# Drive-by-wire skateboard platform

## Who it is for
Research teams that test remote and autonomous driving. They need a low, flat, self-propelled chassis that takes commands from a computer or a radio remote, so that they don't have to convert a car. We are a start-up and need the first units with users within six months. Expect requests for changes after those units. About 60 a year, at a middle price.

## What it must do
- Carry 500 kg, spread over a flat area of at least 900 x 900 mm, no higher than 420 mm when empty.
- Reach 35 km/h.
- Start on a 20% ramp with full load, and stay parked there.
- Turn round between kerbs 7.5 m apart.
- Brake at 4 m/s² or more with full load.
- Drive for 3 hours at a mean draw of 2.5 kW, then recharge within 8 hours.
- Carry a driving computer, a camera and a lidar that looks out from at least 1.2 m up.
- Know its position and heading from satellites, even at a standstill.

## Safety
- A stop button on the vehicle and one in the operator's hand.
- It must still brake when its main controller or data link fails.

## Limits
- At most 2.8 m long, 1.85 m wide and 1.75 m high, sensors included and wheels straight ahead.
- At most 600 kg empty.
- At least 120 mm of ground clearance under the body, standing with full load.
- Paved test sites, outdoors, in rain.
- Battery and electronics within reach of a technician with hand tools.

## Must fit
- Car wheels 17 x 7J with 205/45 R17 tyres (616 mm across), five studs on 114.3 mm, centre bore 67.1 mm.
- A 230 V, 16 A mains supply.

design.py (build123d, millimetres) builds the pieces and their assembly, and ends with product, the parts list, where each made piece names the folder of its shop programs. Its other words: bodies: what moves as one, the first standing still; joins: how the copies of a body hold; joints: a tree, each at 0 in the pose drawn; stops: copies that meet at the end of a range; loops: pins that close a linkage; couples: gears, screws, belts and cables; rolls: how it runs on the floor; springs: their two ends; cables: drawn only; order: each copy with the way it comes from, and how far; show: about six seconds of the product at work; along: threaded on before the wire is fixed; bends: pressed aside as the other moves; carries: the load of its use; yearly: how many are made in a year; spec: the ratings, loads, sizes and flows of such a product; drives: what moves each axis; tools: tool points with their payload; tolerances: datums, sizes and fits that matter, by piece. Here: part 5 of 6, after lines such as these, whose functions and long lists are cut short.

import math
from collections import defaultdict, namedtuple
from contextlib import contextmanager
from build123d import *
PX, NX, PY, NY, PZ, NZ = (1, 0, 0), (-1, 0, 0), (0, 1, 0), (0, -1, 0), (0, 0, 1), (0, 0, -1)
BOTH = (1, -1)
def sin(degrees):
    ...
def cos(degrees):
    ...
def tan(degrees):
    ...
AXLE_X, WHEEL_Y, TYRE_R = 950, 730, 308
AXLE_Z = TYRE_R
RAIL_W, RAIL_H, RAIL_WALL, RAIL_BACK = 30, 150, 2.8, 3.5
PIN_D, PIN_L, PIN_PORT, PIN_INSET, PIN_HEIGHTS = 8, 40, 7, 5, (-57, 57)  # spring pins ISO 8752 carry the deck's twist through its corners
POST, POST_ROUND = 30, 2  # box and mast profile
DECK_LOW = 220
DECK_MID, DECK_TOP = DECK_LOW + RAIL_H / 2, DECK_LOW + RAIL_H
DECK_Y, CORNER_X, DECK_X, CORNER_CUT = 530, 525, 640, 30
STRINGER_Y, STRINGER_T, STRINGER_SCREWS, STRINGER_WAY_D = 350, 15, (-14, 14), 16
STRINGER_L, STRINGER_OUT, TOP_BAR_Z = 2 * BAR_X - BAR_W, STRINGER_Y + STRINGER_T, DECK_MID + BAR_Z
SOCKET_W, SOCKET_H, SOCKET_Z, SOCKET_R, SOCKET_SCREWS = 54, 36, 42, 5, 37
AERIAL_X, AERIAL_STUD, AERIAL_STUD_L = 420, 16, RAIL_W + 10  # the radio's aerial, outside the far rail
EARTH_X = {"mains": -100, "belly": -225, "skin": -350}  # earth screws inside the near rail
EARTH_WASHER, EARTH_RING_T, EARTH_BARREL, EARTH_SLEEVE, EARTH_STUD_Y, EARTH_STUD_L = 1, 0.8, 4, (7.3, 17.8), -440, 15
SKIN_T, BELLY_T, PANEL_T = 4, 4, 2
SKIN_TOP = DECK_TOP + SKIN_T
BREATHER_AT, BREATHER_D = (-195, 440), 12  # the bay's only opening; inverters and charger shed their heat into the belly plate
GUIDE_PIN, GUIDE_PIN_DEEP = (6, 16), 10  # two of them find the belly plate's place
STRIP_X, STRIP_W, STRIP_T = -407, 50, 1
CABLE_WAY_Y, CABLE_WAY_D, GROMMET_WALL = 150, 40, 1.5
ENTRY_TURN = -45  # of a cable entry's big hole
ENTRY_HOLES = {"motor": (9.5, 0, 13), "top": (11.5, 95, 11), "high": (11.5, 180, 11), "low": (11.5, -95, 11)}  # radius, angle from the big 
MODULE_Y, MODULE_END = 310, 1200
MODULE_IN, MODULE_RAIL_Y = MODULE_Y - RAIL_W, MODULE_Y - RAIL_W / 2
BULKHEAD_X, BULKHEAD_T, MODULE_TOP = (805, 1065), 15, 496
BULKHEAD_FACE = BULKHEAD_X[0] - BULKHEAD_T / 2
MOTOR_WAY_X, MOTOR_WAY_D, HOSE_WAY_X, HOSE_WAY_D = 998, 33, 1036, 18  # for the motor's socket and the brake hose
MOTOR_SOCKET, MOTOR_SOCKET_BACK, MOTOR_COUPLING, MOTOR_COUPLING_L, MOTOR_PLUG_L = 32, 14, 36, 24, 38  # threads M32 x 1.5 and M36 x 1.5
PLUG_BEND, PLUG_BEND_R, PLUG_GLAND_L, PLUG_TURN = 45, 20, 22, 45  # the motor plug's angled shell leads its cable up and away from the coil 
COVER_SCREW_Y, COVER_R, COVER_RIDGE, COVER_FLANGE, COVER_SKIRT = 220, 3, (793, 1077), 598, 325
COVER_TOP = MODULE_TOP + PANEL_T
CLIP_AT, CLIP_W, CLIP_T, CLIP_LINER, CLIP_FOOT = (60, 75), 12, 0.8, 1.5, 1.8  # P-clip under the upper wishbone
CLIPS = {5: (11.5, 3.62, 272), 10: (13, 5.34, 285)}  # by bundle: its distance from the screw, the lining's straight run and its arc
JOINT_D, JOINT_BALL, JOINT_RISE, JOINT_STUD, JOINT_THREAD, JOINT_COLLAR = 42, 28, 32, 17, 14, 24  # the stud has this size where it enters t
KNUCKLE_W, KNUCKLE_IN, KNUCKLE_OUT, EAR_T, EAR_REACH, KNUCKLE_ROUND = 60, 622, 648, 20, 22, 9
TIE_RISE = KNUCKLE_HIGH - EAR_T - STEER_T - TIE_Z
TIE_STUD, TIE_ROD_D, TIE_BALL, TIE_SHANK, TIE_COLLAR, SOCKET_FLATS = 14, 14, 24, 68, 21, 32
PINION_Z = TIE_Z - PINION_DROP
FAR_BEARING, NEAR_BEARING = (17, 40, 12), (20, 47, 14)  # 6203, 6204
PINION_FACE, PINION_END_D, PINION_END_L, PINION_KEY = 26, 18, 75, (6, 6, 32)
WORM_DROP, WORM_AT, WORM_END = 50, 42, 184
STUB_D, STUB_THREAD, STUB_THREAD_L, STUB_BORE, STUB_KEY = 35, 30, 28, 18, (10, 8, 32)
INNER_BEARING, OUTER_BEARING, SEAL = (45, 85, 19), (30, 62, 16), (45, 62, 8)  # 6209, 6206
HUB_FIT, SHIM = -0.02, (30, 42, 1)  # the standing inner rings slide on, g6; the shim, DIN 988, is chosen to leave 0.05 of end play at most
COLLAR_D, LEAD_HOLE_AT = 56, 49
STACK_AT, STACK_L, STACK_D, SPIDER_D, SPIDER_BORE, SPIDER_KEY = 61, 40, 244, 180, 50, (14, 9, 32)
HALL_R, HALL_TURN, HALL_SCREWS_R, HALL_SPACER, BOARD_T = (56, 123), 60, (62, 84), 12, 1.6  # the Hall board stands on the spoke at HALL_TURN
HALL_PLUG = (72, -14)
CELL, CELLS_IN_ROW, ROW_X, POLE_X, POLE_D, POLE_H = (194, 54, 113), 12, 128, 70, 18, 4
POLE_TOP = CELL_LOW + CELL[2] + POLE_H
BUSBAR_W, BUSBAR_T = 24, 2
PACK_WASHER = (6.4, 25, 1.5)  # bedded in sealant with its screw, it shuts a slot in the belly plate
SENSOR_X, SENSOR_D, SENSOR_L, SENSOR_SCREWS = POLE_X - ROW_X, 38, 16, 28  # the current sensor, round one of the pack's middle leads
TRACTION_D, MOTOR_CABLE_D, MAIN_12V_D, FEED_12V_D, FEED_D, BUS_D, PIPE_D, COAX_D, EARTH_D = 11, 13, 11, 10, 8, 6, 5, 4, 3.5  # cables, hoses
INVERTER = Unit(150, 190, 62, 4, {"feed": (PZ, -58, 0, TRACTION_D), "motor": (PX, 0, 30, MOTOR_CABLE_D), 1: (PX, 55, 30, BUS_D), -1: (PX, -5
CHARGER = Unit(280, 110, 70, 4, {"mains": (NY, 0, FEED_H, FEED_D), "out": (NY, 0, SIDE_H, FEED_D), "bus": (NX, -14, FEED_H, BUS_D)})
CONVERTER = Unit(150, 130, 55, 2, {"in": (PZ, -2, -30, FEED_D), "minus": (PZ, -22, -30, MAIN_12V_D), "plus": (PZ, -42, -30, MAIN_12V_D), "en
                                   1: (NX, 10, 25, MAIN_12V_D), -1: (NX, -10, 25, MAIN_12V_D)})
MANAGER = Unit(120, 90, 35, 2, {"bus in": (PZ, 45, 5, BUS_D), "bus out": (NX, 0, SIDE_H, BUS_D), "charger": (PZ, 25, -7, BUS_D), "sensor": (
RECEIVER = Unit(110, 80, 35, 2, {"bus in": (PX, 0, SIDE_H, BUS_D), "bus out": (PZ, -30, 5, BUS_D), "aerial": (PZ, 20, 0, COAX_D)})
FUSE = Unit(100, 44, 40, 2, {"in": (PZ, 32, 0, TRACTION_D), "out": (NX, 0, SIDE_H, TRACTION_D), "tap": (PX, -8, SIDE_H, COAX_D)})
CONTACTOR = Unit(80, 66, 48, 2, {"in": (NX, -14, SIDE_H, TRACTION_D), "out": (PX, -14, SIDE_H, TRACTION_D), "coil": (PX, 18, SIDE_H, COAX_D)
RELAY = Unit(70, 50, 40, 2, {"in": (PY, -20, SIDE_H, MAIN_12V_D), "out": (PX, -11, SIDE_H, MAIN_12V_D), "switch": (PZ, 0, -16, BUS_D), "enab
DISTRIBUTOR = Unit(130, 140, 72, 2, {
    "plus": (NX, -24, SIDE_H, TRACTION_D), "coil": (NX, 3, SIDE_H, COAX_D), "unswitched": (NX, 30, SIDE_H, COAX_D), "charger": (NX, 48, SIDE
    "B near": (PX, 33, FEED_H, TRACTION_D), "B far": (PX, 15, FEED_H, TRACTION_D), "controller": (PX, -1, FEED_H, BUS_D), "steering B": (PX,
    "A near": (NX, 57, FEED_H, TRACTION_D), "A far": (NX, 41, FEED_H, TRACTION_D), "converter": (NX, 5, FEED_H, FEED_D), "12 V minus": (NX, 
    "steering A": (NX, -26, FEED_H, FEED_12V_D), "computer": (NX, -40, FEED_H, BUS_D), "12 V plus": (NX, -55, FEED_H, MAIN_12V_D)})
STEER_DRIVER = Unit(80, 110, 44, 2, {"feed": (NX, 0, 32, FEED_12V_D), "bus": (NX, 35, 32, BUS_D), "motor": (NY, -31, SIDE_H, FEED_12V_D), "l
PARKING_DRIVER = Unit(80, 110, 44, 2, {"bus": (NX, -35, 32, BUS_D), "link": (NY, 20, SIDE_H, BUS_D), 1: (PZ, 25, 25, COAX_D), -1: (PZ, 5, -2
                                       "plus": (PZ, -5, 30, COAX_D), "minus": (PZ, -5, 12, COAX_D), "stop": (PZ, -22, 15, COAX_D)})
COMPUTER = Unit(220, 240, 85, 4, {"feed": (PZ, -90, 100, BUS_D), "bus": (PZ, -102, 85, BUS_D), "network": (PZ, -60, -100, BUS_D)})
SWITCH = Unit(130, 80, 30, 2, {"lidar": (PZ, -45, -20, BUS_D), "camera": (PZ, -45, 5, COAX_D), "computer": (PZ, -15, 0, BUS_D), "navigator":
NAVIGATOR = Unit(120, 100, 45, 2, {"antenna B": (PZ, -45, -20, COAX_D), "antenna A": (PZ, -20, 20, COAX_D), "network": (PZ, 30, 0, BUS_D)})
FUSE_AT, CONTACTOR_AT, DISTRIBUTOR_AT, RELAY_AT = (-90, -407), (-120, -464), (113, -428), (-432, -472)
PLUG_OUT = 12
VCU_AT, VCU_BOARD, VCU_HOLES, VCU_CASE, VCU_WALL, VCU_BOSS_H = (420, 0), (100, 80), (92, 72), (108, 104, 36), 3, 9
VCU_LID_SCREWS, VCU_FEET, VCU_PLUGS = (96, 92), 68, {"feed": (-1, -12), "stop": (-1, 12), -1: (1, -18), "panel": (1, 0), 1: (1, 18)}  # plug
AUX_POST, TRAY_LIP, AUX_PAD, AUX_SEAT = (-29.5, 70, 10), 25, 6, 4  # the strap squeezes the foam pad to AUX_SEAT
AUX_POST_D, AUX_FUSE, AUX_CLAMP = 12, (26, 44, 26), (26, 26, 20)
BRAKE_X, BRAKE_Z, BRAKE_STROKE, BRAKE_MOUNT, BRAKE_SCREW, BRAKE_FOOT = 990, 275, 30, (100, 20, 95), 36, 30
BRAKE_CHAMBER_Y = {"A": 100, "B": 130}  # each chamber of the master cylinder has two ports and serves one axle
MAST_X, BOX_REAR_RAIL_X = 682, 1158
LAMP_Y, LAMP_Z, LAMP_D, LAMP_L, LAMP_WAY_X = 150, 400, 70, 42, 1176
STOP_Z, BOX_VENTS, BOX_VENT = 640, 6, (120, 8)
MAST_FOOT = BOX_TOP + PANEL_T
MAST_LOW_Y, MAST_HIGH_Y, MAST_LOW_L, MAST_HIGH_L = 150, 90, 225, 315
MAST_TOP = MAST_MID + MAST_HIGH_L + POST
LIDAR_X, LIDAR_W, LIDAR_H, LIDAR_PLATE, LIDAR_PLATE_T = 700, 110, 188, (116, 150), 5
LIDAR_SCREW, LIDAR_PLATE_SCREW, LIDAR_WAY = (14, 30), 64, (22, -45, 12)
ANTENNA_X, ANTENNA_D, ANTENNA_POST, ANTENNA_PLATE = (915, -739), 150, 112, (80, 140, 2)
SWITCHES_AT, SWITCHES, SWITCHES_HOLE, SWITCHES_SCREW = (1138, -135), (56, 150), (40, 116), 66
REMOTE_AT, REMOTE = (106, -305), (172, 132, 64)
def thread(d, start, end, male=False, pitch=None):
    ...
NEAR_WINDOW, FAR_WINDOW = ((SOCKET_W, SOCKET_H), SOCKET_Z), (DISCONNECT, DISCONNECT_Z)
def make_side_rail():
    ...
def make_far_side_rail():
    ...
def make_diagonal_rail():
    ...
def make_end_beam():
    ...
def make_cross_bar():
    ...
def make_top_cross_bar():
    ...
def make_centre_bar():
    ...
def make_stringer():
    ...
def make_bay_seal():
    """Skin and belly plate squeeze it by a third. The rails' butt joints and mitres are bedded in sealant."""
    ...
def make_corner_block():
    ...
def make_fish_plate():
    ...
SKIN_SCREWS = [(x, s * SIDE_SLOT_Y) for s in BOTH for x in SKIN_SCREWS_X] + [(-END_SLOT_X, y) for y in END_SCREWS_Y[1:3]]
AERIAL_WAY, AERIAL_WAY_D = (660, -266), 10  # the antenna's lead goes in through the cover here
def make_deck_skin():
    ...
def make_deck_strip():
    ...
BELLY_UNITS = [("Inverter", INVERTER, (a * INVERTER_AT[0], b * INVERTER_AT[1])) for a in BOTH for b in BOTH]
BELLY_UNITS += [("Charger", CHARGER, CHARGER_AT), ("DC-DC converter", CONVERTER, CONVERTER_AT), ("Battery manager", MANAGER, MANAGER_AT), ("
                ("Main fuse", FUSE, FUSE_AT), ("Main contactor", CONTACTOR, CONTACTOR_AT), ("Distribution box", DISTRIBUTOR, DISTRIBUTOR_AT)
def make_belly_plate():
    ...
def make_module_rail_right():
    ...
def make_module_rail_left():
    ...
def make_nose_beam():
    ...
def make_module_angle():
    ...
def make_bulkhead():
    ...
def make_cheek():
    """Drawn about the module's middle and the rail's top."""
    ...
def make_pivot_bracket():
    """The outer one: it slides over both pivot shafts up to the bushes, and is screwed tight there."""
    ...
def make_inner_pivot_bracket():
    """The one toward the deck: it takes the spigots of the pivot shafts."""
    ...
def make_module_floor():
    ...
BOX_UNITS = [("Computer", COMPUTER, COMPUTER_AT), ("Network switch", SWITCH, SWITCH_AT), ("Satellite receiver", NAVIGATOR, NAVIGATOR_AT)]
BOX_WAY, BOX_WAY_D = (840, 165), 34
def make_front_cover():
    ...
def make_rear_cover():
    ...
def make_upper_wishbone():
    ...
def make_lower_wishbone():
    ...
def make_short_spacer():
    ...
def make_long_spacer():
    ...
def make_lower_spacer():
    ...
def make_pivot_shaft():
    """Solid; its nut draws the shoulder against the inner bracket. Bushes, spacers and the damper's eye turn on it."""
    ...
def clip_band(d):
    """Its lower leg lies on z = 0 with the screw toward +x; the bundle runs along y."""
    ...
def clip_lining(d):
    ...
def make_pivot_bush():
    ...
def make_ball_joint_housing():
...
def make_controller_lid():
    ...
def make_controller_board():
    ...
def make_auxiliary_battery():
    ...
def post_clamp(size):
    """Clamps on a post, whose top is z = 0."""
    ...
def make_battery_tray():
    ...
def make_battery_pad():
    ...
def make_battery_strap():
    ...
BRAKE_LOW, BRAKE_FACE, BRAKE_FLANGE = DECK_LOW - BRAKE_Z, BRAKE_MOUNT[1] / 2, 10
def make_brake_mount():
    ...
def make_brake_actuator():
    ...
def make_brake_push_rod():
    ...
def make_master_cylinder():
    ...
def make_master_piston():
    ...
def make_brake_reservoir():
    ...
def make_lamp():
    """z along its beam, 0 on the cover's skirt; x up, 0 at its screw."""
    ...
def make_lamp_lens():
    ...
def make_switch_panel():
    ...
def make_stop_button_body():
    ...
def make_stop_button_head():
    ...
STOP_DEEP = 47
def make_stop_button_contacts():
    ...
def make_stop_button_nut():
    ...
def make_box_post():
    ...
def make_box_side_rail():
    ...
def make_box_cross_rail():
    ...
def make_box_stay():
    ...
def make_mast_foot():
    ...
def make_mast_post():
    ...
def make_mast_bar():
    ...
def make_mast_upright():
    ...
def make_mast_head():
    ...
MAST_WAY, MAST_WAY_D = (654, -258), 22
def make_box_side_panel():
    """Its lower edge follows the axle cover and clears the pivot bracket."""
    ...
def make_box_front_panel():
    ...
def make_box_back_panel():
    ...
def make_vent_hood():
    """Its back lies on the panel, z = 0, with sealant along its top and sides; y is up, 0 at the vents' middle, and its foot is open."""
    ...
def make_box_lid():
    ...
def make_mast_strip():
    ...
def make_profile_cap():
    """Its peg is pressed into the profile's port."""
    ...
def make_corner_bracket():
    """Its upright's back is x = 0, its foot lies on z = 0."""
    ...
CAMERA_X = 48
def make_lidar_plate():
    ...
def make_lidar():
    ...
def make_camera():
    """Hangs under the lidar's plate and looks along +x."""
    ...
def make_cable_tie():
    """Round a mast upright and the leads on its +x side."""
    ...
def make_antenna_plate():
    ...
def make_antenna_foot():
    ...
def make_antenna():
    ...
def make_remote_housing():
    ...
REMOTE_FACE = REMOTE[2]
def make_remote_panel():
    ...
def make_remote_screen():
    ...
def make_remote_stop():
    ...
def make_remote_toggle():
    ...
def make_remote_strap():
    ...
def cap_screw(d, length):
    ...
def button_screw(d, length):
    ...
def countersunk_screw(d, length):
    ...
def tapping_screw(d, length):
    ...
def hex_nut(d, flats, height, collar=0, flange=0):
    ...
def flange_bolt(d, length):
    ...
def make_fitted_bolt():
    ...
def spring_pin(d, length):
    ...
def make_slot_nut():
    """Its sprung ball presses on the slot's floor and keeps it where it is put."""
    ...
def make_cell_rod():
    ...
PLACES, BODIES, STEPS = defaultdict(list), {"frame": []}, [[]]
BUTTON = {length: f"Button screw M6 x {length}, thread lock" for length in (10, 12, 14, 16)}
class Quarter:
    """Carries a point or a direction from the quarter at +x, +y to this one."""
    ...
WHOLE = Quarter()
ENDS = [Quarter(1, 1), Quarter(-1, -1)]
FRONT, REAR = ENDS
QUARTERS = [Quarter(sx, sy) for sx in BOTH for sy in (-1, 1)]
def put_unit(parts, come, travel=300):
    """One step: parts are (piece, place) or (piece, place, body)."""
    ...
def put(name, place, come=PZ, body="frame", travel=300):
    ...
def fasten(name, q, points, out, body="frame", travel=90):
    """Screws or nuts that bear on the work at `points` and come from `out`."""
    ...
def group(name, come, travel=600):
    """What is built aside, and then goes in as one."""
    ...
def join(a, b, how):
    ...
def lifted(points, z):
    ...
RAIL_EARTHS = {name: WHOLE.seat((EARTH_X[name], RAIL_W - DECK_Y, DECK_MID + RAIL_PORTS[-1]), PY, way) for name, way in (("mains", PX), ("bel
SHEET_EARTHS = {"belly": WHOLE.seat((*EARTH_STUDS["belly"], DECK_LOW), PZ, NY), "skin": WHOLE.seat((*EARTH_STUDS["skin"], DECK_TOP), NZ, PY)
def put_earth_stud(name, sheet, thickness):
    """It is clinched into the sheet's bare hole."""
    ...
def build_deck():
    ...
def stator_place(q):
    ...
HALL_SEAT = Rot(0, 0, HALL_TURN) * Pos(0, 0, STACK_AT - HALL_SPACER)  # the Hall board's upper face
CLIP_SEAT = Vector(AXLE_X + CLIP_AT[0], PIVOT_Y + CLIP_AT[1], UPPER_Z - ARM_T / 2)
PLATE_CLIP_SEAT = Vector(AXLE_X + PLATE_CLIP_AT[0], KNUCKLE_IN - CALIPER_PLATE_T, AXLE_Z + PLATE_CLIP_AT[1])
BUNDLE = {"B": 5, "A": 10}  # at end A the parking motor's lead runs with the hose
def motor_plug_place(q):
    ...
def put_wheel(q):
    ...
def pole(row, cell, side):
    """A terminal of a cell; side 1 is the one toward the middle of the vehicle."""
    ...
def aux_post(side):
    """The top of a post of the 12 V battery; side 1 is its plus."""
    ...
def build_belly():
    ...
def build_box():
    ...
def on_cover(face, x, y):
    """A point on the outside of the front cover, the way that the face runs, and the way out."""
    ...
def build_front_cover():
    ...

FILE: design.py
def build():
    build_deck()
    build_belly()
    with group("deck skin", PZ):
        skin = put("Deck skin", Pos(0, 0, DECK_TOP))
        put_earth_stud("skin", skin, SKIN_T)
    join(put("Deck strip", Pos(STRIP_X, 0, SKIN_TOP)), skin, "glue")
    build_box()
    fasten(BUTTON[12], WHOLE, lifted(SKIN_SCREWS, SKIN_TOP), PZ)
    build_front_cover()
    for q in QUARTERS:
        put_wheel(q)
    lying = Pos(*REMOTE_AT, SKIN_TOP)
    remote = put_unit([(f"Remote {part}", lying) for part in ("housing", "panel", "screen", "strap")] + [("Remote stop button", lying * Pos(6, -36, REMOTE_FACE))]
                      + [("Remote toggle", lying * Pos(x, y, REMOTE_FACE)) for x, y in ((-44, -44), (-22, -40), (32, -40), (54, -44), (-16, 6), (6, 6), (26, 6))], PZ)
    join(remote[0], skin, "rests")


build()


# ================================================================ harness
CABLES = []
ORANGE, BLACK, RED, VIOLET, GREEN_YELLOW, PIPE = "orange rubber", "black rubber", "red rubber", "#6a4a9c plastic", "#9dbb2a plastic", "#2b2b2b rubber"
SIGNAL_Z = 305
LANES = {"stop": 366, "antenna": 376, "pipe A near": 448, "pipe A far": 460, "ignition": -488}  # y, along the sides of the deck
BEAM_SLOTS = {name: (r * cos(ENTRY_TURN + angle), r * sin(ENTRY_TURN + angle)) for name, (r, angle, _) in ENTRY_HOLES.items()}  # y, z in an end beam's cable way
HOSE_WAY_SLOTS = {"pipe": -2.4, "parking": 2.6}  # x in a module rail's hose way and in a clip
UNITS = {name: unit for name, unit, _ in BELLY_UNITS + BOX_UNITS} | {"Steering driver": STEER_DRIVER, "Parking driver": PARKING_DRIVER}


def leaving(tip, way, reach):
    """A cable's end and its first corner."""
    return [Vector(tip), Vector(tip) + Vector(way) * reach]


def plug(name, socket, reach=0, copy=1, to=None):
    """A unit's socket and the cable's first corner: `reach` further out, or at the coordinate `to`."""
    seat = Plane(PLACES[name][copy - 1] * socket_of(UNITS[name], socket).offset(PLUG_OUT).location)
    return leaving(seat.origin, seat.z_dir, reach if to is None else to * sum(seat.z_dir) - seat.origin.dot(seat.z_dir))


def controller_plug(name, reach):
    end, y = VCU_PLUGS[name]
    return leaving((VCU_AT[0] + end * VCU_BOARD[0] / 2, VCU_AT[1] + y, DECK_LOW + VCU_BOSS_H + BOARD_T + 4), (end, 0, 0), reach)


def lead(d, finish, start, via, end=(), body="frame", free=()):
    """Straight runs joined by bends of four diameters' radius where there is room; `free`: the points of a hanging loop after them."""
    points = [Vector(p) for p in (*start, *via, *end[::-1])]
    points = [p for k, p in enumerate(points) if not k or (p - points[k - 1]).length > 0.01]
    runs = [b - a for a, b in zip(points, points[1:])]
    wanted = [0, *(4 * d * tan(a.get_angle(b) / 2) for a, b in zip(runs, runs[1:])), 0]
    room = [min(1, run.length / max(a + b, 1e-6)) for run, a, b in zip(runs, wanted, wanted[1:])]
    bends = [0, *(t * min(a, b) for t, a, b in zip(wanted[1:], room, room[1:])), 0]
    through = []
    for k, run in enumerate(runs):
        way = run.normalized()
        for point in (points[k] + way * bends[k], points[k + 1] - way * bends[k + 1]):
            if not through or (point - Vector(through[-1][1])).length > 2:
                through.append([body, list(point), list(way)])
    CABLES.append({"d": d, "finish": finish, "through": through + [[on, list(point), list(Vector(way).normalized())] for on, point, way in free]})


def through_beam(q, slot, before, after, middle=CABLE_WAY_Y):
    """From x = `before` in the deck to x = `after` in the axle module."""
    y, z = BEAM_SLOTS[slot]
    return [q(x, middle + y, DECK_MID + z) for x in (before, after)]


def through_rail(q, slot, start):
    return [q(HOSE_WAY_X + HOSE_WAY_SLOTS[slot] * (q.end == "A"), y, DECK_MID) for y in (start, MODULE_Y + 4)]


def up_into_box(dx, dy, low, high):
    return [REAR(BOX_WAY[0] + dx, BOX_WAY[1] + dy, z) for z in (low, high)]


def inverter_of(q):
    return 1 + (q.sx < 0) * 2 + (q.sy < 0)


def socket_back(window, x, side, reach=25):
    return leaving((x, side * (DECK_Y - 2 * RAIL_W + 2), DECK_MID + window[1]), (0, -side, 0), reach)


def wire_traction():
    box = lambda socket, x: plug("Distribution box", socket, to=x)
    lug = lambda row, side, to: [(pole(row, 0, 1)[0], side * y, TOP_BAR_Z) for y in (pole(row, CELLS_IN_ROW - 1, 1)[1] + 38, to)]
    for row in BOTH:
        lead(TRACTION_D, ORANGE, lug(row, 1, 400), [], socket_back(FAR_WINDOW, row * 20, 1, 18))
    lead(TRACTION_D, ORANGE, lug(-1, -1, -FUSE_AT[1]), [], plug("Main fuse", "in", to=TOP_BAR_Z))
    lead(TRACTION_D, ORANGE, plug("Main fuse", "out", to=-210), [], plug("Main contactor", "in", to=-210))
    lead(TRACTION_D, ORANGE, plug("Main contactor", "out", 30), [], plug("Distribution box", "plus", 30))
    lead(TRACTION_D, ORANGE, lug(1, -1, -FUSE_AT[1]), [], box("minus", TOP_BAR_Z))
    lead(COAX_D, BLACK, plug("Main contactor", "coil", 30), [], plug("Distribution box", "coil", 30))
    lead(COAX_D, ORANGE, plug("Main fuse", "tap", 20), [], plug("Distribution box", "unswitched", 20))
    lead(FEED_D, ORANGE, box("converter", -412), [(-412, -350, 322)], plug("DC-DC converter", "in", to=322))
    for q in QUARTERS:
        x, z = (352, 335) if q.sy < 0 else (388, 350)
        lead(TRACTION_D, ORANGE, box(q.name, q.sx * x), [(q.sx * x, -330 + 25 * (q.sx < 0), z)], plug("Inverter", "feed", copy=inverter_of(q), to=z))
    # The charger's two leads lie in the channel between the rows, under the centre bar.
    lead(FEED_D, BLACK, socket_back(NEAR_WINDOW, 0, -1), [(0, -390, SIGNAL_Z), (0, 270, SIGNAL_Z)], plug("Charger", "mains", 40))
    lead(FEED_D, ORANGE, plug("Charger", "out"), [], box("charger", 0))
    crimp = lambda seat, reach: leaving((seat * Pos(EARTH_SLEEVE[1], 0, EARTH_WASHER + EARTH_BARREL / 2)).position, Plane(seat).x_dir, reach)
    earth, inlet = crimp(RAIL_EARTHS["mains"], 22), socket_back(NEAR_WINDOW, -18, -1)
    lead(EARTH_D, GREEN_YELLOW, inlet, [(earth[1].X, inlet[1].Y, inlet[1].Z)], earth)
    lead(EARTH_D, GREEN_YELLOW, crimp(RAIL_EARTHS["belly"], 79), [], crimp(SHEET_EARTHS["belly"], 0))
    lead(EARTH_D, GREEN_YELLOW, crimp(RAIL_EARTHS["skin"], 24), [(EARTH_X["skin"], -250, 362), (STRIP_X, -250, 364)], crimp(SHEET_EARTHS["skin"], 30))  # long enough to lay the skin aside


def wire_power():
    box = lambda socket, x: plug("Distribution box", socket, to=x)
    lead(MAIN_12V_D, BLACK, box("12 V minus", -432), [(-432, -360, 338)], plug("DC-DC converter", "minus", to=338))
    lead(MAIN_12V_D, RED, box("12 V plus", -325), [], plug("Ignition relay", "out", 16))
    lead(MAIN_12V_D, RED, plug("Ignition relay", "in", 50), [(-452, -300, 338)], plug("DC-DC converter", "plus", to=338))
    lead(COAX_D, BLACK, plug("Ignition relay", "enable", 110), [(-400, -300, 305)], plug("DC-DC converter", "enable", to=305))
    for s, finish, slot, clamp, socket in ((1, RED, "low", AUX_FUSE, "plus"), (-1, BLACK, "motor", AUX_CLAMP, "minus")):
        low = Vector(aux_post(s)) + (0, 0, 1 - AUX_POST[2])
        post, over = leaving(low + (clamp[0] / 2, 0, clamp[2] / 2), PX, 42), 450 + 8 * s
        lead(MAIN_12V_D, finish, plug("DC-DC converter", s, 22), [*through_beam(REAR, slot, 580, 680, 0), (-770, s * 35, 262), (post[1].X, s * 35, 262)], post)
        lead(COAX_D, finish, leaving(low + (0, 0, clamp[2]), PZ, over - low.Z - clamp[2]), [], plug("Parking driver", socket, to=over))
    lead(BUS_D, RED, box("controller", 420), [(420, -350, SIGNAL_Z), (420, -110, SIGNAL_Z), (330, -60, 290)], controller_plug("feed", 40))
    for copy, end in enumerate(ENDS, 1):
        q = Quarter(end.sx, -end.sy)
        lead(FEED_12V_D, RED, box(f"steering {end.end}", end.sx * 470), [(end.sx * 470, -370, 328), q(475, 143, 328), *through_beam(q, "high", 575, 700)], plug("Steering driver", "feed", 55, copy))
        motor = leaving(end(BULKHEAD_FACE + BULKHEAD_T + WORM_AT, -WORM_END, PINION_Z - WORM_DROP), end(NY), 69)
        lead(FEED_12V_D, BLACK, plug("Steering driver", "motor", 36, copy), [], motor)
    near_b, near_a = Quarter(1, -1), Quarter(-1, -1)
    lead(FEED_12V_D, RED, box("brake", 495), [(500, -380, 312), (510, -156, 312), *through_beam(near_b, "top", 580, 690), (780, -222, 292), (915, -222, 292), (940, -200, 350)], on_actuator(-165))
    lead(BUS_D, RED, box("computer", -495), [(-500, -380, 312), (-510, -143, 312), *through_beam(near_a, "high", 580, 700), (-790, -156, 280), *up_into_box(6, -7, 280, 630)], plug("Computer", "feed", to=630))


def on_actuator(y):
    return leaving((BRAKE_X, y, BRAKE_Z + 36), PZ, 40)


def wire_corner(q):
    """From the inverter to the motor's socket; from its plug in a loop to the shaft; and the four leads inside the hollow shaft."""
    knuckle, mouth, socket = f"knuckle {q.name}", KNUCKLE_OUT + STUB_END, leaving(q(MOTOR_WAY_X, MODULE_IN - MOTOR_SOCKET_BACK, DECK_MID), q(NY), 54)
    lead(MOTOR_CABLE_D, ORANGE, plug("Inverter", "motor", 22, inverter_of(q)), [*through_beam(q, "motor", 588, 685), q(775, 212, 270), q(905, 212, 270)], socket)
    gland = Plane(motor_plug_place(q) * PLUG_GLAND).offset(PLUG_GLAND_L)
    lead(MOTOR_CABLE_D, ORANGE, leaving(gland.origin, gland.z_dir, 5), [],
         free=[("frame", q(1018, 463, 344), q(-0.5, 1, 0)), (knuckle, q(AXLE_X, mouth - 2, AXLE_Z), q(PY)), (knuckle, q(AXLE_X, mouth + 12, AXLE_Z), q(PY))])
    inside = lambda *points: [(stator_place(q) * Pos(*point)).position for point in points]
    header = [tuple((HALL_SEAT * Pos(HALL_PLUG[0], HALL_PLUG[1] - y, 2)).position) for y in (14, 4)]
    for d, x, y, dz, end in ((5, -3.5, -3.5, 3.5, [(91, -26, 54)]), (5, -3.5, 3.5, 3.5, [(94, 6, 54)]), (5, 0.5, 0, 0, [(94, -10, 54)]), (3, 2.5, 4.5, -1.5, header)):
        lead(d, BLACK, inside((x, y, STUB_END + 12), (x, y, LEAD_HOLE_AT + dz), (40, y, LEAD_HOLE_AT + dz)), inside(*end), body=knuckle)


def to_caliper(q, slot):
    """Two slack loops: 220 mm from the module rail to the clip under the upper wishbone, which is 203 away in full bump,
    and 260 mm from there to the clip on the caliper plate, which is 227 away at full lock. From that clip to the caliper nothing moves."""
    d, aside, upper, knuckle = BUNDLE[q.end], HOSE_WAY_SLOTS[slot] * (q.end == "A"), f"upper wishbone {q.name}", f"knuckle {q.name}"
    stand = d / 2 + CLIP_LINER + CLIP_T
    first, second = CLIP_SEAT + (CLIPS[d][0] + aside, 0, -stand), PLATE_CLIP_SEAT + (aside - CLIPS[d][0], -stand, 0)
    return [("frame", q(1032 + aside, 360, 375), q(-0.1, -0.5, 1)), *((upper, q(first + (0, s * CLIP_W, 0)), q(PY)) for s in (-1, 1)), (upper, q(1074 + aside, 526, 432 - 2 * aside), q(-0.05, 1, -0.15)),
            *((knuckle, q(second + (0, 0, s * CLIP_W)), NZ) for s in (1, -1)), (knuckle, q(AXLE_X + 90, second.Y, AXLE_Z + 2 + aside * 1.4), q(PX))]


def pipe_brakes():
    near_b, far_b, near_a, far_a = QUARTERS
    port = lambda q, way, reach: leaving(Vector(BRAKE_X, BRAKE_CHAMBER_Y[q.end], BRAKE_Z) + Vector(way) * 20, way, reach)
    rear = lambda q: [*through_beam(q, "top", 580, 690), q(780, 197, 296), *through_rail(q, "pipe", 197)]
    lead(PIPE_D, PIPE, leaving((BRAKE_X, BRAKE_FACE + 136, BRAKE_Z), PY, 20), [(1021, 195, 290), *through_rail(far_b, "pipe", 250)], free=to_caliper(far_b, "pipe"))
    lead(PIPE_D, PIPE, port(near_b, PX, 36), [(1046, 70, 335), (1046, -120, 335), *through_rail(near_b, "pipe", 220)], free=to_caliper(near_b, "pipe"))
    lane = lambda name, x: [(s * x, LANES[name], SIGNAL_Z) for s in BOTH]
    lead(PIPE_D, PIPE, port(near_a, NX, 110), [*through_beam(far_b, "high", 548, 700)[::-1], (530, 250, SIGNAL_Z), *lane("pipe A near", 480), (-520, 330, 358), (-520, -156, 358), *rear(near_a)], free=to_caliper(near_a, "pipe"))
    lead(PIPE_D, PIPE, port(far_a, NZ, 24), [(930, 115, 231), (860, 130, BRAKE_Z), *through_beam(far_b, "top", 580, 690)[::-1], (548, 260, SIGNAL_Z), *lane("pipe A far", 492), (-548, 260, SIGNAL_Z), *rear(far_a)], free=to_caliper(far_a, "pipe"))
    lead(COAX_D, BLACK, plug("Parking driver", 1, 15), through_rail(near_a, "parking", 178), free=to_caliper(near_a, "parking"))
    lead(COAX_D, BLACK, plug("Parking driver", -1, 22), [(-936, -100, 298), (-936, 178, 288), *through_rail(far_a, "parking", 178)], free=to_caliper(far_a, "parking"))


def wire_signals():
    near_b, far_b, near_a, far_a = QUARTERS
    bus = lambda q, side, reach: plug("Inverter", side * q.sx * q.sy, reach, inverter_of(q))  # side 1: the socket toward the side rail
    for q in (near_b, far_b):
        lead(BUS_D, VIOLET, controller_plug(q.sy, 55), [], bus(q, -1, 28))
    for q, driver in ((near_b, "Steering driver"), (near_a, "Parking driver")):
        lead(BUS_D, VIOLET, bus(q, 1, 28), [q(540, 142, 236), *through_beam(q, "low", 590, 660)], plug(driver, "bus", 90))
    lead(BUS_D, VIOLET, bus(far_b, 1, 28), [], plug("Radio receiver", "bus in", 45))
    lead(BUS_D, VIOLET, plug("Radio receiver", "bus out", to=SIGNAL_Z), [], plug("Battery manager", "bus in", to=SIGNAL_Z))
    lead(BUS_D, VIOLET, plug("Battery manager", "charger", to=292), [], plug("Charger", "bus", 70))
    lead(BUS_D, VIOLET, plug("Battery manager", "bus out", 40), [], bus(far_a, 1, 28))
    lead(BUS_D, VIOLET, bus(far_a, -1, 28), [(-560, 40, 232), (-565, -80, 232)], bus(near_a, -1, 28))
    lead(BUS_D, VIOLET, plug("Parking driver", "link"), [], plug("Steering driver", "link", copy=2))
    lead(BUS_D, VIOLET, plug("Steering driver", "link", 28), [(920, -62, 350)], on_actuator(-110))
    lead(BUS_D, VIOLET, plug("Steering driver", "bus", 55, 2), [(-775, 60, 303), (-775, -158, 303), *up_into_box(-6, -7, 303, 622)], plug("Computer", "bus", to=622))
    for row in BOTH:
        socket = plug("Battery manager", row, to=SIGNAL_Z)
        x, y, _ = pole(row, CELLS_IN_ROW - 1, -1)
        lead(PIPE_D, BLACK, socket, [(x, socket[1].Y, SIGNAL_Z), (x, socket[1].Y, TOP_BAR_Z), (x, STRINGER_Y - 12, TOP_BAR_Z)], leaving((x, y + BUSBAR_W / 2, POLE_TOP + BUSBAR_T), PY, 6))
    socket = plug("Battery manager", "sensor", to=SIGNAL_Z)
    lead(COAX_D, BLACK, socket, [(-130, socket[1].Y, SIGNAL_Z)], leaving((SENSOR_X - SENSOR_D / 2 * cos(30), STRINGER_OUT + 10, TOP_BAR_Z - SENSOR_D / 2 * sin(30)), (-cos(30), 0, -sin(30)), 20))
    lead(COAX_D, BLACK, leaving((AERIAL_X, DECK_Y - AERIAL_STUD_L, DECK_MID), NY, 10), [], plug("Radio receiver", "aerial", to=DECK_MID))
    middle = lambda q, slot, before, after: through_beam(q, slot, before, after, 0)
    stop = lambda y: leaving(REAR(MODULE_END + PANEL_T - STOP_DEEP, y, STOP_Z), REAR(NX), 60)
    lead(COAX_D, BLACK, plug("Parking driver", "stop", 50), up_into_box(0, 0, 400, 655), stop(-6))
    lead(COAX_D, BLACK, controller_plug("stop", 45), [(320, 70, SIGNAL_Z), (320, LANES["stop"], SIGNAL_Z), (-430, LANES["stop"], SIGNAL_Z), (-495, 200, 345), (-495, -6, 345), *middle(REAR, "top", 585, 680), (-750, -172, 314),
                                                       *up_into_box(-7, 7, 314, 678)], stop(6))
    middle_of_panel, _, out = on_cover(3, *SWITCHES_AT)
    panel = lambda y, reach: leaving(middle_of_panel - out * 28 + (0, y, 0), -out, reach)
    lead(BUS_D, BLACK, controller_plug("panel", 65), [(560, 142, 287), *through_beam(far_b, "low", 600, 660), (770, 168, 254), (1100, 168, 254), (1100, -60, 300), (1090, -135, 350)], panel(0, 35))
    lead(BUS_D, RED, plug("Ignition relay", "switch", to=SIGNAL_Z), [(440, LANES["ignition"], SIGNAL_Z), (525, -400, 345), (540, -60, 345), (545, -9, 288), *middle(FRONT, "low", 590, 680), (770, 38, 249), (1120, 38, 249), (1120, -110, 290), (1092, -157, 335)], panel(-22, 35))
    for s in BOTH:
        hole, _, _ = on_cover(3, LAMP_WAY_X, s * LAMP_Y)
        inside = [(1135, s * 60 - 70, 366), (1140, s * LAMP_Y - s * 20, 366)] if s > 0 else [(1125, -180, 360)]
        lead(2.5, BLACK, panel(s * 45, 20), [*inside, hole - out * 22, hole + out * 10], leaving((MODULE_END + PANEL_T, s * LAMP_Y, (hole + out * 10).Z), NX, 0))
    hole, _, out = on_cover(1, *AERIAL_WAY)
    lying = lambda x, y: on_cover(2 if x > COVER_RIDGE[0] else 1, x, y)[0] + (0, 0, 4)
    antenna = lambda x, z, y: leaving((x, y, z + ANTENNA_PLATE[2] + ANTENNA_POST + 1), NZ, 50)
    lead(COAX_D, BLACK, antenna(ANTENNA_X[0], COVER_TOP, -24), [(903, -40, COVER_TOP + 22), lying(877, -84), lying(822, -196), lying(790, -216) + (0, 0, 2), lying(700, -252), hole + out * 20, hole - out * 22, (672, -200, 352), (672, -7, 345),
                                                                *middle(FRONT, "high", 580, 660)[::-1], (505, 20, 335), (500, 200, 335), (440, LANES["antenna"], SIGNAL_Z), (-440, LANES["antenna"], SIGNAL_Z), (-505, 200, 345), (-505, 7, 345),
                                                                *middle(REAR, "high", 585, 660), (-690, -10, 322), (-715, -180, 322), (-790, -178, 296), *up_into_box(7, 7, 296, 590)], plug("Satellite receiver", "antenna B", to=590))
    lead(BUS_D, BLACK, plug("Computer", "network", to=625), [], plug("Network switch", "computer", to=625))
    lead(BUS_D, BLACK, plug("Satellite receiver", "network", to=620), [], plug("Network switch", "navigator", to=620))
    lid = lambda dx, dy, low, high: [REAR(MAST_WAY[0] + dx, MAST_WAY[1] + dy, z) for z in (low, high)]
    mast = lambda d, dy, top: [REAR(MAST_X + POST / 2 + d / 2 + 0.5, y + dy, z) for y, z in ((-MAST_LOW_Y, 900), (-MAST_HIGH_Y, 1045), (-MAST_HIGH_Y, top))]
    lead(BUS_D, BLACK, plug("Network switch", "lidar", to=640), [*lid(0, -4, 640, 770), REAR(706, -205, 845), *mast(BUS_D, -3, 1285)], leaving(REAR(LIDAR_X + LIDAR_WAY[0], LIDAR_WAY[1], MAST_TOP + LIDAR_PLATE_T), NZ, 50))
    lead(COAX_D, BLACK, plug("Network switch", "camera", to=655), [*lid(-4, 3, 655, 765), REAR(704, -196, 843), *mast(COAX_D, 4, 1280), REAR(740, -90, 1290)], leaving(REAR(LIDAR_X + CAMERA_X, -20, MAST_TOP - 44), REAR(NY), 40))
    lead(COAX_D, BLACK, plug("Satellite receiver", "antenna A", to=685), [*lid(4, 3, 685, 775), REAR(760, -150, 800)], antenna(ANTENNA_X[1], MAST_FOOT, 24))


wire_traction()
wire_power()
pipe_brakes()
wire_signals()
for quarter in QUARTERS:
    wire_corner(quarter)


def copies(name, piece):
    return [place * piece for place in PLACES[name]]


if __name__ == "__main__":
    assembly = Compound(children=[
        *copies("Side rail", make_side_rail()),  # Side rail
        *copies("Far side rail", make_far_side_rail()),  # Far side rail
        *copies("Diagonal rail", make_diagonal_rail()),  # Diagonal rail
        *copies("End beam", make_end_beam()),  # End beam
        *copies("Cross bar", make_cross_bar()),  # Cross bar
        *copies("Top cross bar", make_top_cross_bar()),  # Top cross bar
        *copies("Centre bar", make_centre_bar()),  # Centre bar
        *copies("Module rail right", make_module_rail_right()),  # Module rail right
        *copies("Module rail left", make_module_rail_left()),  # Module rail left
        *copies("Nose beam", make_nose_beam()),  # Nose beam
        *copies("Box post", make_box_post()),  # Box post
        *copies("Box side rail", make_box_side_rail()),  # Box side rail
        *copies("Box cross rail", make_box_cross_rail()),  # Box cross rail
        *copies("Box stay", make_box_stay()),  # Box stay
        *copies("Mast foot", make_mast_foot()),  # Mast foot
        *copies("Mast post", make_mast_post()),  # Mast post
        *copies("Mast bar", make_mast_bar()),  # Mast bar
        *copies("Mast upright", make_mast_upright()),  # Mast upright
        *copies("Mast head", make_mast_head()),  # Mast head
        *copies("Corner block", make_corner_block()),  # Corner block
        *copies("Stringer", make_stringer()),  # Stringer
        *copies("Bulkhead", make_bulkhead()),  # Bulkhead
        *copies("Cheek", make_cheek()),  # Cheek
        *copies("Pivot bracket", make_pivot_bracket()),  # Pivot bracket

        *copies("Inner pivot bracket", make_inner_pivot_bracket()),  # Inner pivot bracket
        *copies("Pinion housing", make_pinion_housing()),  # Pinion housing
        *copies("Rack tube", make_rack_tube()),  # Rack tube
        *copies("Rack support", make_rack_support()),  # Rack support
        *copies("End plate", make_end_plate()),  # End plate
        *copies("Brake mount", make_brake_mount()),  # Brake mount
        *copies("Lidar plate", make_lidar_plate()),  # Lidar plate
        *copies("Upper wishbone", make_upper_wishbone()),  # Upper wishbone
        *copies("Lower wishbone", make_lower_wishbone()),  # Lower wishbone
        *copies("Short spacer", make_short_spacer()),  # Short spacer
        *copies("Long spacer", make_long_spacer()),  # Long spacer
        *copies("Lower spacer", make_lower_spacer()),  # Lower spacer
        *copies("Stator spider", make_stator_spider()),  # Stator spider
        *copies("Motor drum", make_motor_drum()),  # Motor drum
        *copies("Motor cover", make_motor_cover()),  # Motor cover
        *copies("Knuckle", make_knuckle()),  # Knuckle
        *copies("Deck skin", make_deck_skin()),  # Deck skin
        *copies("Front cover", make_front_cover()),  # Front cover
        *copies("Rear cover", make_rear_cover()),  # Rear cover
        *copies("Box side panel", make_box_side_panel()),  # Box side panel
        *copies("Box front panel", make_box_front_panel()),  # Box front panel
        *copies("Box back panel", make_box_back_panel()),  # Box back panel
        *copies("Box lid", make_box_lid()),  # Box lid
        *copies("Mast strip", make_mast_strip()),  # Mast strip
        *copies("Belly plate", make_belly_plate()),  # Belly plate
        *copies("Module floor", make_module_floor()),  # Module floor
        *copies("Controller lid", make_controller_lid()),  # Controller lid
        *copies("Battery tray", make_battery_tray()),  # Battery tray
        *copies("Battery strap", make_battery_strap()),  # Battery strap
        *copies("Module angle", make_module_angle()),  # Module angle
        *copies("Yoke cap", make_yoke_cap()),  # Yoke cap
        *copies("Antenna plate", make_antenna_plate()),  # Antenna plate
        *copies("Fish plate", make_fish_plate()),  # Fish plate
        *copies("Steering arm", make_steering_arm()),  # Steering arm
        *copies("Mirrored steering arm", make_mirrored_steering_arm()),  # Mirrored steering arm
        *copies("Caliper plate", make_caliper_plate()),  # Caliper plate
        *copies("Motor shaft", make_motor_shaft()),  # Motor shaft
        *copies("Pivot shaft", make_pivot_shaft()),  # Pivot shaft
        *copies("Cell separator", make_cell_separator()),  # Cell separator
        *copies("Terminal guard", make_terminal_guard()),  # Terminal guard
        *copies("Rack", make_rack()),  # Rack
        *copies("Pinion", make_pinion()),  # Pinion
        *copies("Rack yoke", make_rack_yoke()),  # Rack yoke
        *copies("Coil spring", make_coil_spring()),  # Coil spring
        *copies("Yoke spring", make_yoke_spring()),  # Yoke spring
        *copies("Busbar", make_busbar()),  # Busbar
        *copies("Cell pad", make_cell_pad()),  # Cell pad
        *copies("Battery pad", make_battery_pad()),  # Battery pad
        *copies("Deck strip", make_deck_strip()),  # Deck strip
        *copies("Controller case", make_controller_case()),  # Controller case
        *copies("Vent hood", make_vent_hood()),  # Vent hood
        *copies("Controller board", make_controller_board()),  # Controller board
        *copies("Hall board", make_hall_board()),  # Hall board
        *copies("Rim", make_rim()),  # Rim
        *copies("Tyre", make_tyre()),  # Tyre
        *copies("Wheel stud", make_wheel_stud()),  # Wheel stud
        *copies("Wheel nut", make_wheel_nut()),  # Wheel nut
        *copies("Stator stack", make_stator_stack()),  # Stator stack
        *copies("Stator winding", make_stator_winding()),  # Stator winding
        *copies("Magnet ring", make_magnet_ring()),  # Magnet ring
        *copies("Hall latch", make_hall_latch()),  # Hall latch
        *copies("Hall spacer", ring(3.2, 6, HALL_SPACER)),  # Hall spacer
        *copies("Inner wheel bearing inner ring", bearing(inner_ring, INNER_BEARING)),  # Inner wheel bearing inner ring
        *copies("Inner wheel bearing outer ring", bearing(outer_ring, INNER_BEARING)),  # Inner wheel bearing outer ring
        *copies("Outer wheel bearing inner ring", bearing(inner_ring, OUTER_BEARING)),  # Outer wheel bearing inner ring
        *copies("Outer wheel bearing outer ring", bearing(outer_ring, OUTER_BEARING)),  # Outer wheel bearing outer ring
        *copies("Pinion end bearing inner ring", bearing(inner_ring, FAR_BEARING)),  # Pinion end bearing inner ring
        *copies("Pinion end bearing outer ring", bearing(outer_ring, FAR_BEARING)),  # Pinion end bearing outer ring
        *copies("Pinion bearing inner ring", bearing(inner_ring, NEAR_BEARING)),  # Pinion bearing inner ring
        *copies("Pinion bearing outer ring", bearing(outer_ring, NEAR_BEARING)),  # Pinion bearing outer ring
        *copies("Shaft seal", make_shaft_seal()),  # Shaft seal
        *copies("Bearing shim", ring(*SHIM)),  # Bearing shim
        *copies("Cover O-ring", make_cover_o_ring()),  # Cover O-ring
        *copies("Stub key", key(STUB_KEY)),  # Stub key
        *copies("Spider key", key(SPIDER_KEY)),  # Spider key
        *copies("Pinion key", key(PINION_KEY)),  # Pinion key
        *copies("Brake disc", make_brake_disc()),  # Brake disc
        *copies("Brake caliper", make_brake_caliper()),  # Brake caliper
        *copies("Parking caliper", make_parking_caliper()),  # Parking caliper
        *copies("Axle nut", hex_nut(STUB_THREAD, 46, 18, 6)),  # Axle nut
        *copies("Pivot bush", make_pivot_bush()),  # Pivot bush
        *copies("Hose clip 5 band", clip_band(5)),  # Hose clip 5 band
        *copies("Hose clip 5 lining", clip_lining(5)),  # Hose clip 5 lining
        *copies("Hose clip 10 band", clip_band(10)),  # Hose clip 10 band
        *copies("Hose clip 10 lining", clip_lining(10)),  # Hose clip 10 lining
        *copies("Cable seal", make_cable_seal()),  # Cable seal
        *copies("Motor socket", make_motor_socket()),  # Motor socket
        *copies("Motor socket nut", hex_nut(MOTOR_SOCKET, 36, 5)),  # Motor socket nut
        *copies("Motor plug", make_motor_plug()),  # Motor plug
        *copies("Earth terminal", make_earth_terminal()),  # Earth terminal
        *copies("Earth terminal sleeve", make_earth_terminal_sleeve()),  # Earth terminal sleeve
        *copies("Earth washer", ring(5.3, 10, EARTH_WASHER)),  # Earth washer
        *copies("Earth stud", make_earth_stud()),  # Earth stud
        *copies("Battery fuse", post_clamp(AUX_FUSE)),  # Battery fuse
        *copies("Battery clamp", post_clamp(AUX_CLAMP)),  # Battery clamp
        *copies("Spring pin", spring_pin(PIN_D, PIN_L)),  # Spring pin
        *copies("Guide pin", spring_pin(*GUIDE_PIN)),  # Guide pin
        *copies("Fitted bolt", make_fitted_bolt()),  # Fitted bolt
        *copies("Ball joint housing", make_ball_joint_housing()),  # Ball joint housing
        *copies("Ball joint stud", make_ball_joint_stud()),  # Ball joint stud
        *copies("Ball joint boot", boot(10, 16, JOINT_RISE - 1, JOINT_COLLAR / 2)),  # Ball joint boot
        *copies("Tie rod boot", boot(8, 15, TIE_RISE - 1, TIE_COLLAR / 2)),  # Tie rod boot
        *copies("Damper body", make_damper_body()),  # Damper body
        *copies("Damper rod", make_damper_rod()),  # Damper rod
        *copies("Bump rubber", make_bump_rubber()),  # Bump rubber
        *copies("Spring collar", make_spring_collar()),  # Spring collar
        *copies("Inner joint socket", make_inner_joint_socket()),  # Inner joint socket
        *copies("Tie rod", make_tie_rod()),  # Tie rod
        *copies("Tie rod end", make_tie_rod_end()),  # Tie rod end
        *copies("Tie rod stud", make_tie_rod_stud()),  # Tie rod stud
        *copies("Rack bellows", make_rack_bellows()),  # Rack bellows
        *copies("Rack bush", make_rack_bush()),  # Rack bush
        *copies("Steering gear motor", make_steering_gearbox()),  # Steering gear motor
        *copies("Steering gear motor output", make_steering_gearbox_output()),  # Steering gear motor output
        *copies("Brake actuator", make_brake_actuator()),  # Brake actuator
        *copies("Brake push rod", make_brake_push_rod()),  # Brake push rod
        *copies("Master cylinder", make_master_cylinder()),  # Master cylinder
        *copies("Master piston", make_master_piston()),  # Master piston
        *copies("Brake reservoir", make_brake_reservoir()),  # Brake reservoir
        *copies("Cell", make_cell()),  # Cell
        *copies("Cable lug", make_cable_lug()),  # Cable lug
        *copies("Cell rod", make_cell_rod()),  # Cell rod
        *copies("Pack washer", ring(*PACK_WASHER)),  # Pack washer
        *copies("Auxiliary battery", make_auxiliary_battery()),  # Auxiliary battery
        *copies("Inverter", cased(INVERTER, 10)),  # Inverter
        *copies("Charger", cased(CHARGER, 8)),  # Charger
        *copies("DC-DC converter", cased(CONVERTER, 8)),  # DC-DC converter
        *copies("Battery manager", cased(MANAGER)),  # Battery manager
        *copies("Current sensor", make_current_sensor()),  # Current sensor
        *copies("Radio receiver", cased(RECEIVER)),  # Radio receiver
        *copies("Radio aerial", make_radio_aerial()),  # Radio aerial
        *copies("Main fuse", cased(FUSE)),  # Main fuse
        *copies("Main contactor", cased(CONTACTOR)),  # Main contactor
        *copies("Distribution box", cased(DISTRIBUTOR)),  # Distribution box
        *copies("Ignition relay", cased(RELAY)),  # Ignition relay
        *copies("Steering driver", cased(STEER_DRIVER, 6)),  # Steering driver
        *copies("Computer", cased(COMPUTER, 14)),  # Computer
        *copies("Parking driver", cased(PARKING_DRIVER)),  # Parking driver
        *copies("Network switch", cased(SWITCH)),  # Network switch
        *copies("Satellite receiver", cased(NAVIGATOR)),  # Satellite receiver
        *copies("Charging socket", rail_socket(NEAR_WINDOW, SOCKET_SCREWS, 14)),  # Charging socket
        *copies("Service disconnect", make_service_disconnect()),  # Service disconnect
        *copies("Service plug", make_service_plug()),  # Service plug
        *copies("Switch panel", make_switch_panel()),  # Switch panel
        *copies("Lamp", make_lamp()),  # Lamp
        *copies("Lamp lens", make_lamp_lens()),  # Lamp lens
        *copies("Stop button body", make_stop_button_body()),  # Stop button body
        *copies("Stop button head", make_stop_button_head()),  # Stop button head
        *copies("Stop button nut", make_stop_button_nut()),  # Stop button nut
        *copies("Stop button contacts", make_stop_button_contacts()),  # Stop button contacts
        *copies("Beam grommet", make_cable_entry()),  # Beam grommet
        *copies("Stringer grommet", grommet(STRINGER_WAY_D, STRINGER_T)),  # Stringer grommet
        *copies("Rail grommet", grommet(HOSE_WAY_D, RAIL_W)),  # Rail grommet
        *copies("Cover grommet", grommet(BOX_WAY_D, 5)),  # Cover grommet
        *copies("Lid grommet", grommet(MAST_WAY_D, 5)),  # Lid grommet
        *copies("Lead grommet", grommet(AERIAL_WAY_D, 4)),  # Lead grommet
        *copies("Bay seal", make_bay_seal()),  # Bay seal
        *copies("Breather", make_breather()),  # Breather
        *copies("Cable tie", make_cable_tie()),  # Cable tie
        *copies("Corner bracket", make_corner_bracket()),  # Corner bracket
        *copies("Profile cap", make_profile_cap()),  # Profile cap
        *copies("Lidar", make_lidar()),  # Lidar
        *copies("Camera", make_camera()),  # Camera
        *copies("Antenna foot", make_antenna_foot()),  # Antenna foot
        *copies("Satellite antenna", make_antenna()),  # Satellite antenna
        *copies("Remote housing", make_remote_housing()),  # Remote housing
        *copies("Remote panel", make_remote_panel()),  # Remote panel
        *copies("Remote screen", make_remote_screen()),  # Remote screen
        *copies("Remote strap", make_remote_strap()),  # Remote strap
        *copies("Remote stop button", make_remote_stop()),  # Remote stop button
        *copies("Remote toggle", make_remote_toggle()),  # Remote toggle
        *copies("Slot nut", make_slot_nut()),  # Slot nut
        *copies("Frame bolt, thread lock", flange_bolt(10, 40)),  # Frame bolt, thread lock
        *copies("Pivot nut", hex_nut(12, 18, 12, flange=26)),  # Pivot nut
        *copies("Corner screw, thread lock", cap_screw(10, 40)),  # Corner screw, thread lock
        *copies("Rail screw, thread lock", cap_screw(10, 70)),  # Rail screw, thread lock
        *copies("Nose beam screw, thread lock", cap_screw(10, 60)),  # Nose beam screw, thread lock
        *copies("Angle screw, thread lock", cap_screw(10, 55)),  # Angle screw, thread lock
        *copies("Cross bar screw, thread lock", cap_screw(8, 25)),  # Cross bar screw, thread lock
        *copies("Centre bar screw, thread lock", cap_screw(8, 35)),  # Centre bar screw, thread lock
        *copies("Long bracket screw, thread lock", cap_screw(8, 100)),  # Long bracket screw, thread lock
        *copies("Mast screw, thread lock", cap_screw(8, 70)),  # Mast screw, thread lock
        *copies("Master cylinder screw, thread lock", cap_screw(8, 45)),  # Master cylinder screw, thread lock
        *copies("Short bracket screw, thread lock", cap_screw(8, 45)),  # Short bracket screw, thread lock
        *copies("Support screw, thread lock", cap_screw(8, 30)),  # Support screw, thread lock
        *copies("Gear motor screw, thread lock", cap_screw(10, 25)),  # Gear motor screw, thread lock
        *copies("Yoke screw, thread lock", cap_screw(5, 16)),  # Yoke screw, thread lock
        *copies("Profile screw, thread lock", cap_screw(8, 40)),  # Profile screw, thread lock
        *copies("Socket screw, thread lock", cap_screw(4, 10)),  # Socket screw, thread lock
        *copies("Damper screw, thread lock", cap_screw(12, 80)),  # Damper screw, thread lock
        *copies("Caliper screw, thread lock", cap_screw(10, 25)),  # Caliper screw, thread lock
        *copies("Button screw M6 x 10, thread lock", button_screw(6, 10)),  # Button screw M6 x 10, thread lock
        *copies("Button screw M6 x 12, thread lock", button_screw(6, 12)),  # Button screw M6 x 12, thread lock
        *copies("Button screw M6 x 14, thread lock", button_screw(6, 14)),  # Button screw M6 x 14, thread lock
        *copies("Button screw M6 x 16, thread lock", button_screw(6, 16)),  # Button screw M6 x 16, thread lock
        *copies("Terminal screw, thread lock", button_screw(6, 10)),  # Terminal screw, thread lock
        *copies("Guard screw", button_screw(6, 12)),  # Guard screw
        *copies("Earth screw, thread lock", button_screw(5, 10)),  # Earth screw, thread lock
        *copies("Sensor screw, thread lock", button_screw(5, 10)),  # Sensor screw, thread lock
        *copies("Clip screw, thread lock", button_screw(5, 10)),  # Clip screw, thread lock
        *copies("Hall screw, thread lock", button_screw(3, 20)),  # Hall screw, thread lock
        *copies("Motor cover screw, thread lock", button_screw(6, 20)),  # Motor cover screw, thread lock
        *copies("Disc screw, thread lock", button_screw(8, 20)),  # Disc screw, thread lock
        *copies("Housing screw, thread lock", countersunk_screw(8, 30)),  # Housing screw, thread lock
        *copies("Controller screw", tapping_screw(2.9, 9.5)),  # Controller screw
        *copies("Switch panel screw", tapping_screw(3.5, 9.5)),  # Switch panel screw
        *copies("Ball joint nut", hex_nut(14, 21, 12.8, 4.2)),  # Ball joint nut
        *copies("Steering arm nut", hex_nut(12, 18, 10.8, 3.6)),  # Steering arm nut
        *copies("Tie rod nut", hex_nut(12, 18, 10.8, 3.6)),  # Tie rod nut
        *copies("Tie rod jam nut", hex_nut(14, 21, 7)),  # Tie rod jam nut
        *copies("Cell rod nut", hex_nut(8, 13, 6.8, 2.4)),  # Cell rod nut
        *copies("Lock nut", hex_nut(6, 10, 5.2, 1.8)),  # Lock nut
        *copies("Earth nut", hex_nut(5, 8, 4.7, 1.5)),  # Earth nut
        *copies("Breather nut", hex_nut(BREATHER_D, 18, 6)),  # Breather nut
        *copies("Aerial nut", hex_nut(AERIAL_STUD, 22, 6)),  # Aerial nut
    ])


def made(folder, material, finish):
    return {"folder": folder, "material": material, "finish": finish}


def bought(what, material, finish, grams, threads=(), **more):
    return {"bought": what, "material": material, "finish": finish, "grams": grams, **({"threads": threads} if threads else {}), **more}


def plated(standard):
    return {"bought": standard, "finish": "zinc steel"}


def wishbones(swing):
    return {f"lower wishbone {q.name}": swing for q in QUARTERS}


PROFILE, BILLET, SHEET = "aluminium 6063-T6", "aluminium 6061-T6", "aluminium 5052-H32"
ANODISED, GREY = "anodised aluminium", "#8b8a94 paint"
ROAD_WHEEL = "alloy wheel 17 x 7J, 5 x 114.3, with tyre 205/45 R17"
HUB_MOTOR = "frameless outer-rotor torque motor stator 244 x 40, 72 V, 3 kW, 82 N m, 240 N m peak, with thermistor"
MOTOR_CONNECTOR = "keyed hybrid connector, 3 x 70 A (200 A peak) and 8 signals, IP67"
BALL_JOINT = "press-in suspension ball joint, knurled housing 42, ball 28, taper 1:10 from 17, stud M14, 22 degrees, with boot"
DAMPER = "coil-over damper 326 between eyes, stroke 54, with bump rubber and rebound stop"
INNER_JOINT = "inner tie rod with axial ball joint, M16 x 1.5 with thread lock patch and flats 32, to M14 x 1.5"
TIE_ROD_END = "tie rod end M14 x 1.5, ball 24, taper 1:10 from 14, stud M12, with boot"
GEAR_MOTOR = "brushless worm gear motor 12 V 600 W, 30:1, 42 N m, 72 N m peak, hollow shaft 18, with absolute encoder"
BRAKE_ACTUATOR = "electric ball screw cylinder 12 V 400 W, 3500 N, stroke 30, with driver and encoder, CAN with watchdog, stop input"
MASTER = "tandem brake master cylinder 22.2, stroke 30, with reservoir and pressure sensor"
LAMP = "round LED lamp 12 V 10 W with its foot"
SERVICE_DISCONNECT = "manual battery service disconnect 350 A, IP67, panel socket and plug with a latching handle"
STOP_BUTTON = "emergency stop switch 22 mm, latching red mushroom head, 2 NC"
REMOTE_CONTROL = "industrial radio remote control with display, emergency stop and neck strap"

product = {
    "name": "Autonomous vehicle skateboard platform",
    "yearly": 60,
    "pieces": {
        "Side rail": made("side_rail", PROFILE, ANODISED),
        "Far side rail": made("far_side_rail", PROFILE, ANODISED),
        "Diagonal rail": made("diagonal_rail", PROFILE, ANODISED),
        "End beam": made("end_beam", PROFILE, ANODISED),
        "Cross bar": made("cross_bar", PROFILE, ANODISED),
        "Top cross bar": made("top_cross_bar", PROFILE, ANODISED),
        "Centre bar": made("centre_bar", PROFILE, ANODISED),
        "Module rail right": made("module_rail_right", PROFILE, ANODISED),
        "Module rail left": made("module_rail_left", PROFILE, ANODISED),
        "Nose beam": made("nose_beam", PROFILE, ANODISED),
        "Box post": made("box_post", PROFILE, ANODISED),
        "Box side rail": made("box_side_rail", PROFILE, ANODISED),
        "Box cross rail": made("box_cross_rail", PROFILE, ANODISED),
        "Box stay": made("box_stay", PROFILE, ANODISED),
        "Mast foot": made("mast_foot", PROFILE, ANODISED),
        "Mast post": made("mast_post", PROFILE, ANODISED),
        "Mast bar": made("mast_bar", PROFILE, ANODISED),
        "Mast upright": made("mast_upright", PROFILE, ANODISED),
        "Mast head": made("mast_head", PROFILE, ANODISED),
        "Corner block": made("corner_block", BILLET, ANODISED),
        "Stringer": made("stringer", BILLET, ANODISED),
        "Bulkhead": made("bulkhead", BILLET, ANODISED),
        "Cheek": made("cheek", BILLET, ANODISED),
        "Pivot bracket": made("pivot_bracket", BILLET, ANODISED),
        "Inner pivot bracket": made("inner_pivot_bracket", BILLET, ANODISED),
        "Pinion housing": made("pinion_housing", BILLET, ANODISED),
        "Rack tube": made("rack_tube", BILLET, ANODISED),
        "Rack support": made("rack_support", BILLET, ANODISED),
        "End plate": made("end_plate", BILLET, ANODISED),
        "Brake mount": made("brake_mount", BILLET, ANODISED),
        "Lidar plate": made("lidar_plate", BILLET, ANODISED),
        "Upper wishbone": made("upper_wishbone", BILLET, "bright aluminium"),
        "Lower wishbone": made("lower_wishbone", BILLET, "bright aluminium"),
        "Short spacer": made("short_spacer", BILLET, "bright aluminium"),
        "Long spacer": made("long_spacer", BILLET, "bright aluminium"),
        "Lower spacer": made("lower_spacer", BILLET, "bright aluminium"),
        "Stator spider": made("stator_spider", BILLET, "bright aluminium"),
        "Motor drum": made("motor_drum", BILLET, "black paint"),
        "Motor cover": made("motor_cover", BILLET, "black paint"),
        "Knuckle": made("knuckle", "aluminium 7075-T6", "black paint"),
        "Deck skin": made("deck_skin", SHEET, GREY),
        "Front cover": made("front_cover", SHEET, GREY),
        "Rear cover": made("rear_cover", SHEET, GREY),
        "Box side panel": made("box_side_panel", SHEET, GREY),
        "Box front panel": made("box_front_panel", SHEET, GREY),
        "Box back panel": made("box_back_panel", SHEET, GREY),
        "Box lid": made("box_lid", SHEET, GREY),
        "Mast strip": made("mast_strip", SHEET, GREY),
        "Belly plate": made("belly_plate", SHEET, ANODISED),
        "Module floor": made("module_floor", SHEET, ANODISED),
        "Controller lid": made("controller_lid", SHEET, ANODISED),
        "Battery tray": made("battery_tray", SHEET, ANODISED),
        "Battery strap": made("battery_strap", SHEET, ANODISED),
        "Module angle": made("module_angle", "mild steel S235", "zinc steel"),
        "Yoke cap": made("yoke_cap", "mild steel S235", "zinc steel"),
        "Antenna plate": made("antenna_plate", "mild steel S235", "zinc steel"),
        "Fish plate": made("fish_plate", "structural steel S355", "zinc steel"),
        "Steering arm": made("steering_arm", "structural steel S355", "zinc steel"),
        "Mirrored steering arm": made("mirrored_steering_arm", "structural steel S355", "zinc steel"),
        "Caliper plate": made("caliper_plate", "structural steel S355", "zinc steel"),
        "Motor shaft": made("motor_shaft", "alloy steel 42CrMo4", "blackened steel"),
        "Pivot shaft": made("pivot_shaft", "alloy steel 42CrMo4", "nickel"),
        "Cell separator": made("cell_separator", "PP V0", "black plastic"),
        "Terminal guard": made("terminal_guard", "PP V0", "orange plastic"),
        "Rack": made("rack", "alloy steel 42CrMo4", "bright steel"),
        "Pinion": made("pinion", "case-hardening steel 16MnCr5", "bright steel"),
        "Rack yoke": made("rack_yoke", "phosphor bronze", "bronze"),
        "Coil spring": made("coil_spring", "spring steel", "red paint"),
        "Yoke spring": made("yoke_spring", "spring steel", "steel"),
        "Busbar": made("busbar", "copper", "tin"),
        "Cell pad": made("cell_pad", "rubber CR", "black rubber"),
        "Battery pad": made("battery_pad", "foam", "black rubber"),
        "Deck strip": made("deck_strip", "rubber EPDM", "black rubber"),
        "Controller case": made("controller_case", "PA12", "black plastic"),
        "Vent hood": made("vent_hood", "PA12", "black plastic"),
        "Controller board": made("controller_board", "FR4", "green"),
        "Hall board": made("hall_board", "FR4", "green"),
        "Rim": bought(ROAD_WHEEL, "aluminium A356", "gloss black paint", 9000),
        "Tyre": bought(ROAD_WHEEL, "rubber NR", "black rubber", 8800),
        "Wheel stud": bought("knurled wheel stud M12 x 1.5 x 42, class 10.9", "steel", "zinc steel", 50, [thread(12, (0, 0, 20), (0, 0, 42), True, 1.5)]),
        "Wheel nut": bought("capped wheel nut M12 x 1.5, 60 degree seat", "steel", "chrome", 35, [thread(12, (0, 0, 0), (0, 0, 20), pitch=1.5)]),
        "Stator stack": bought(HUB_MOTOR, "laminated silicon steel", "steel", 3900),
        "Stator winding": bought(HUB_MOTOR, "copper, varnished", "copper", 2700),
        "Magnet ring": bought("rotor ring 262 x 49 with 40 neodymium magnets, for the frameless outer-rotor motor 244 x 40", "steel ring with neodymium magnets", "nickel", 2400),
        "Hall latch": bought("Hall latch DRV5013, TO-92 flat", "epoxy", "black plastic", 0.1),
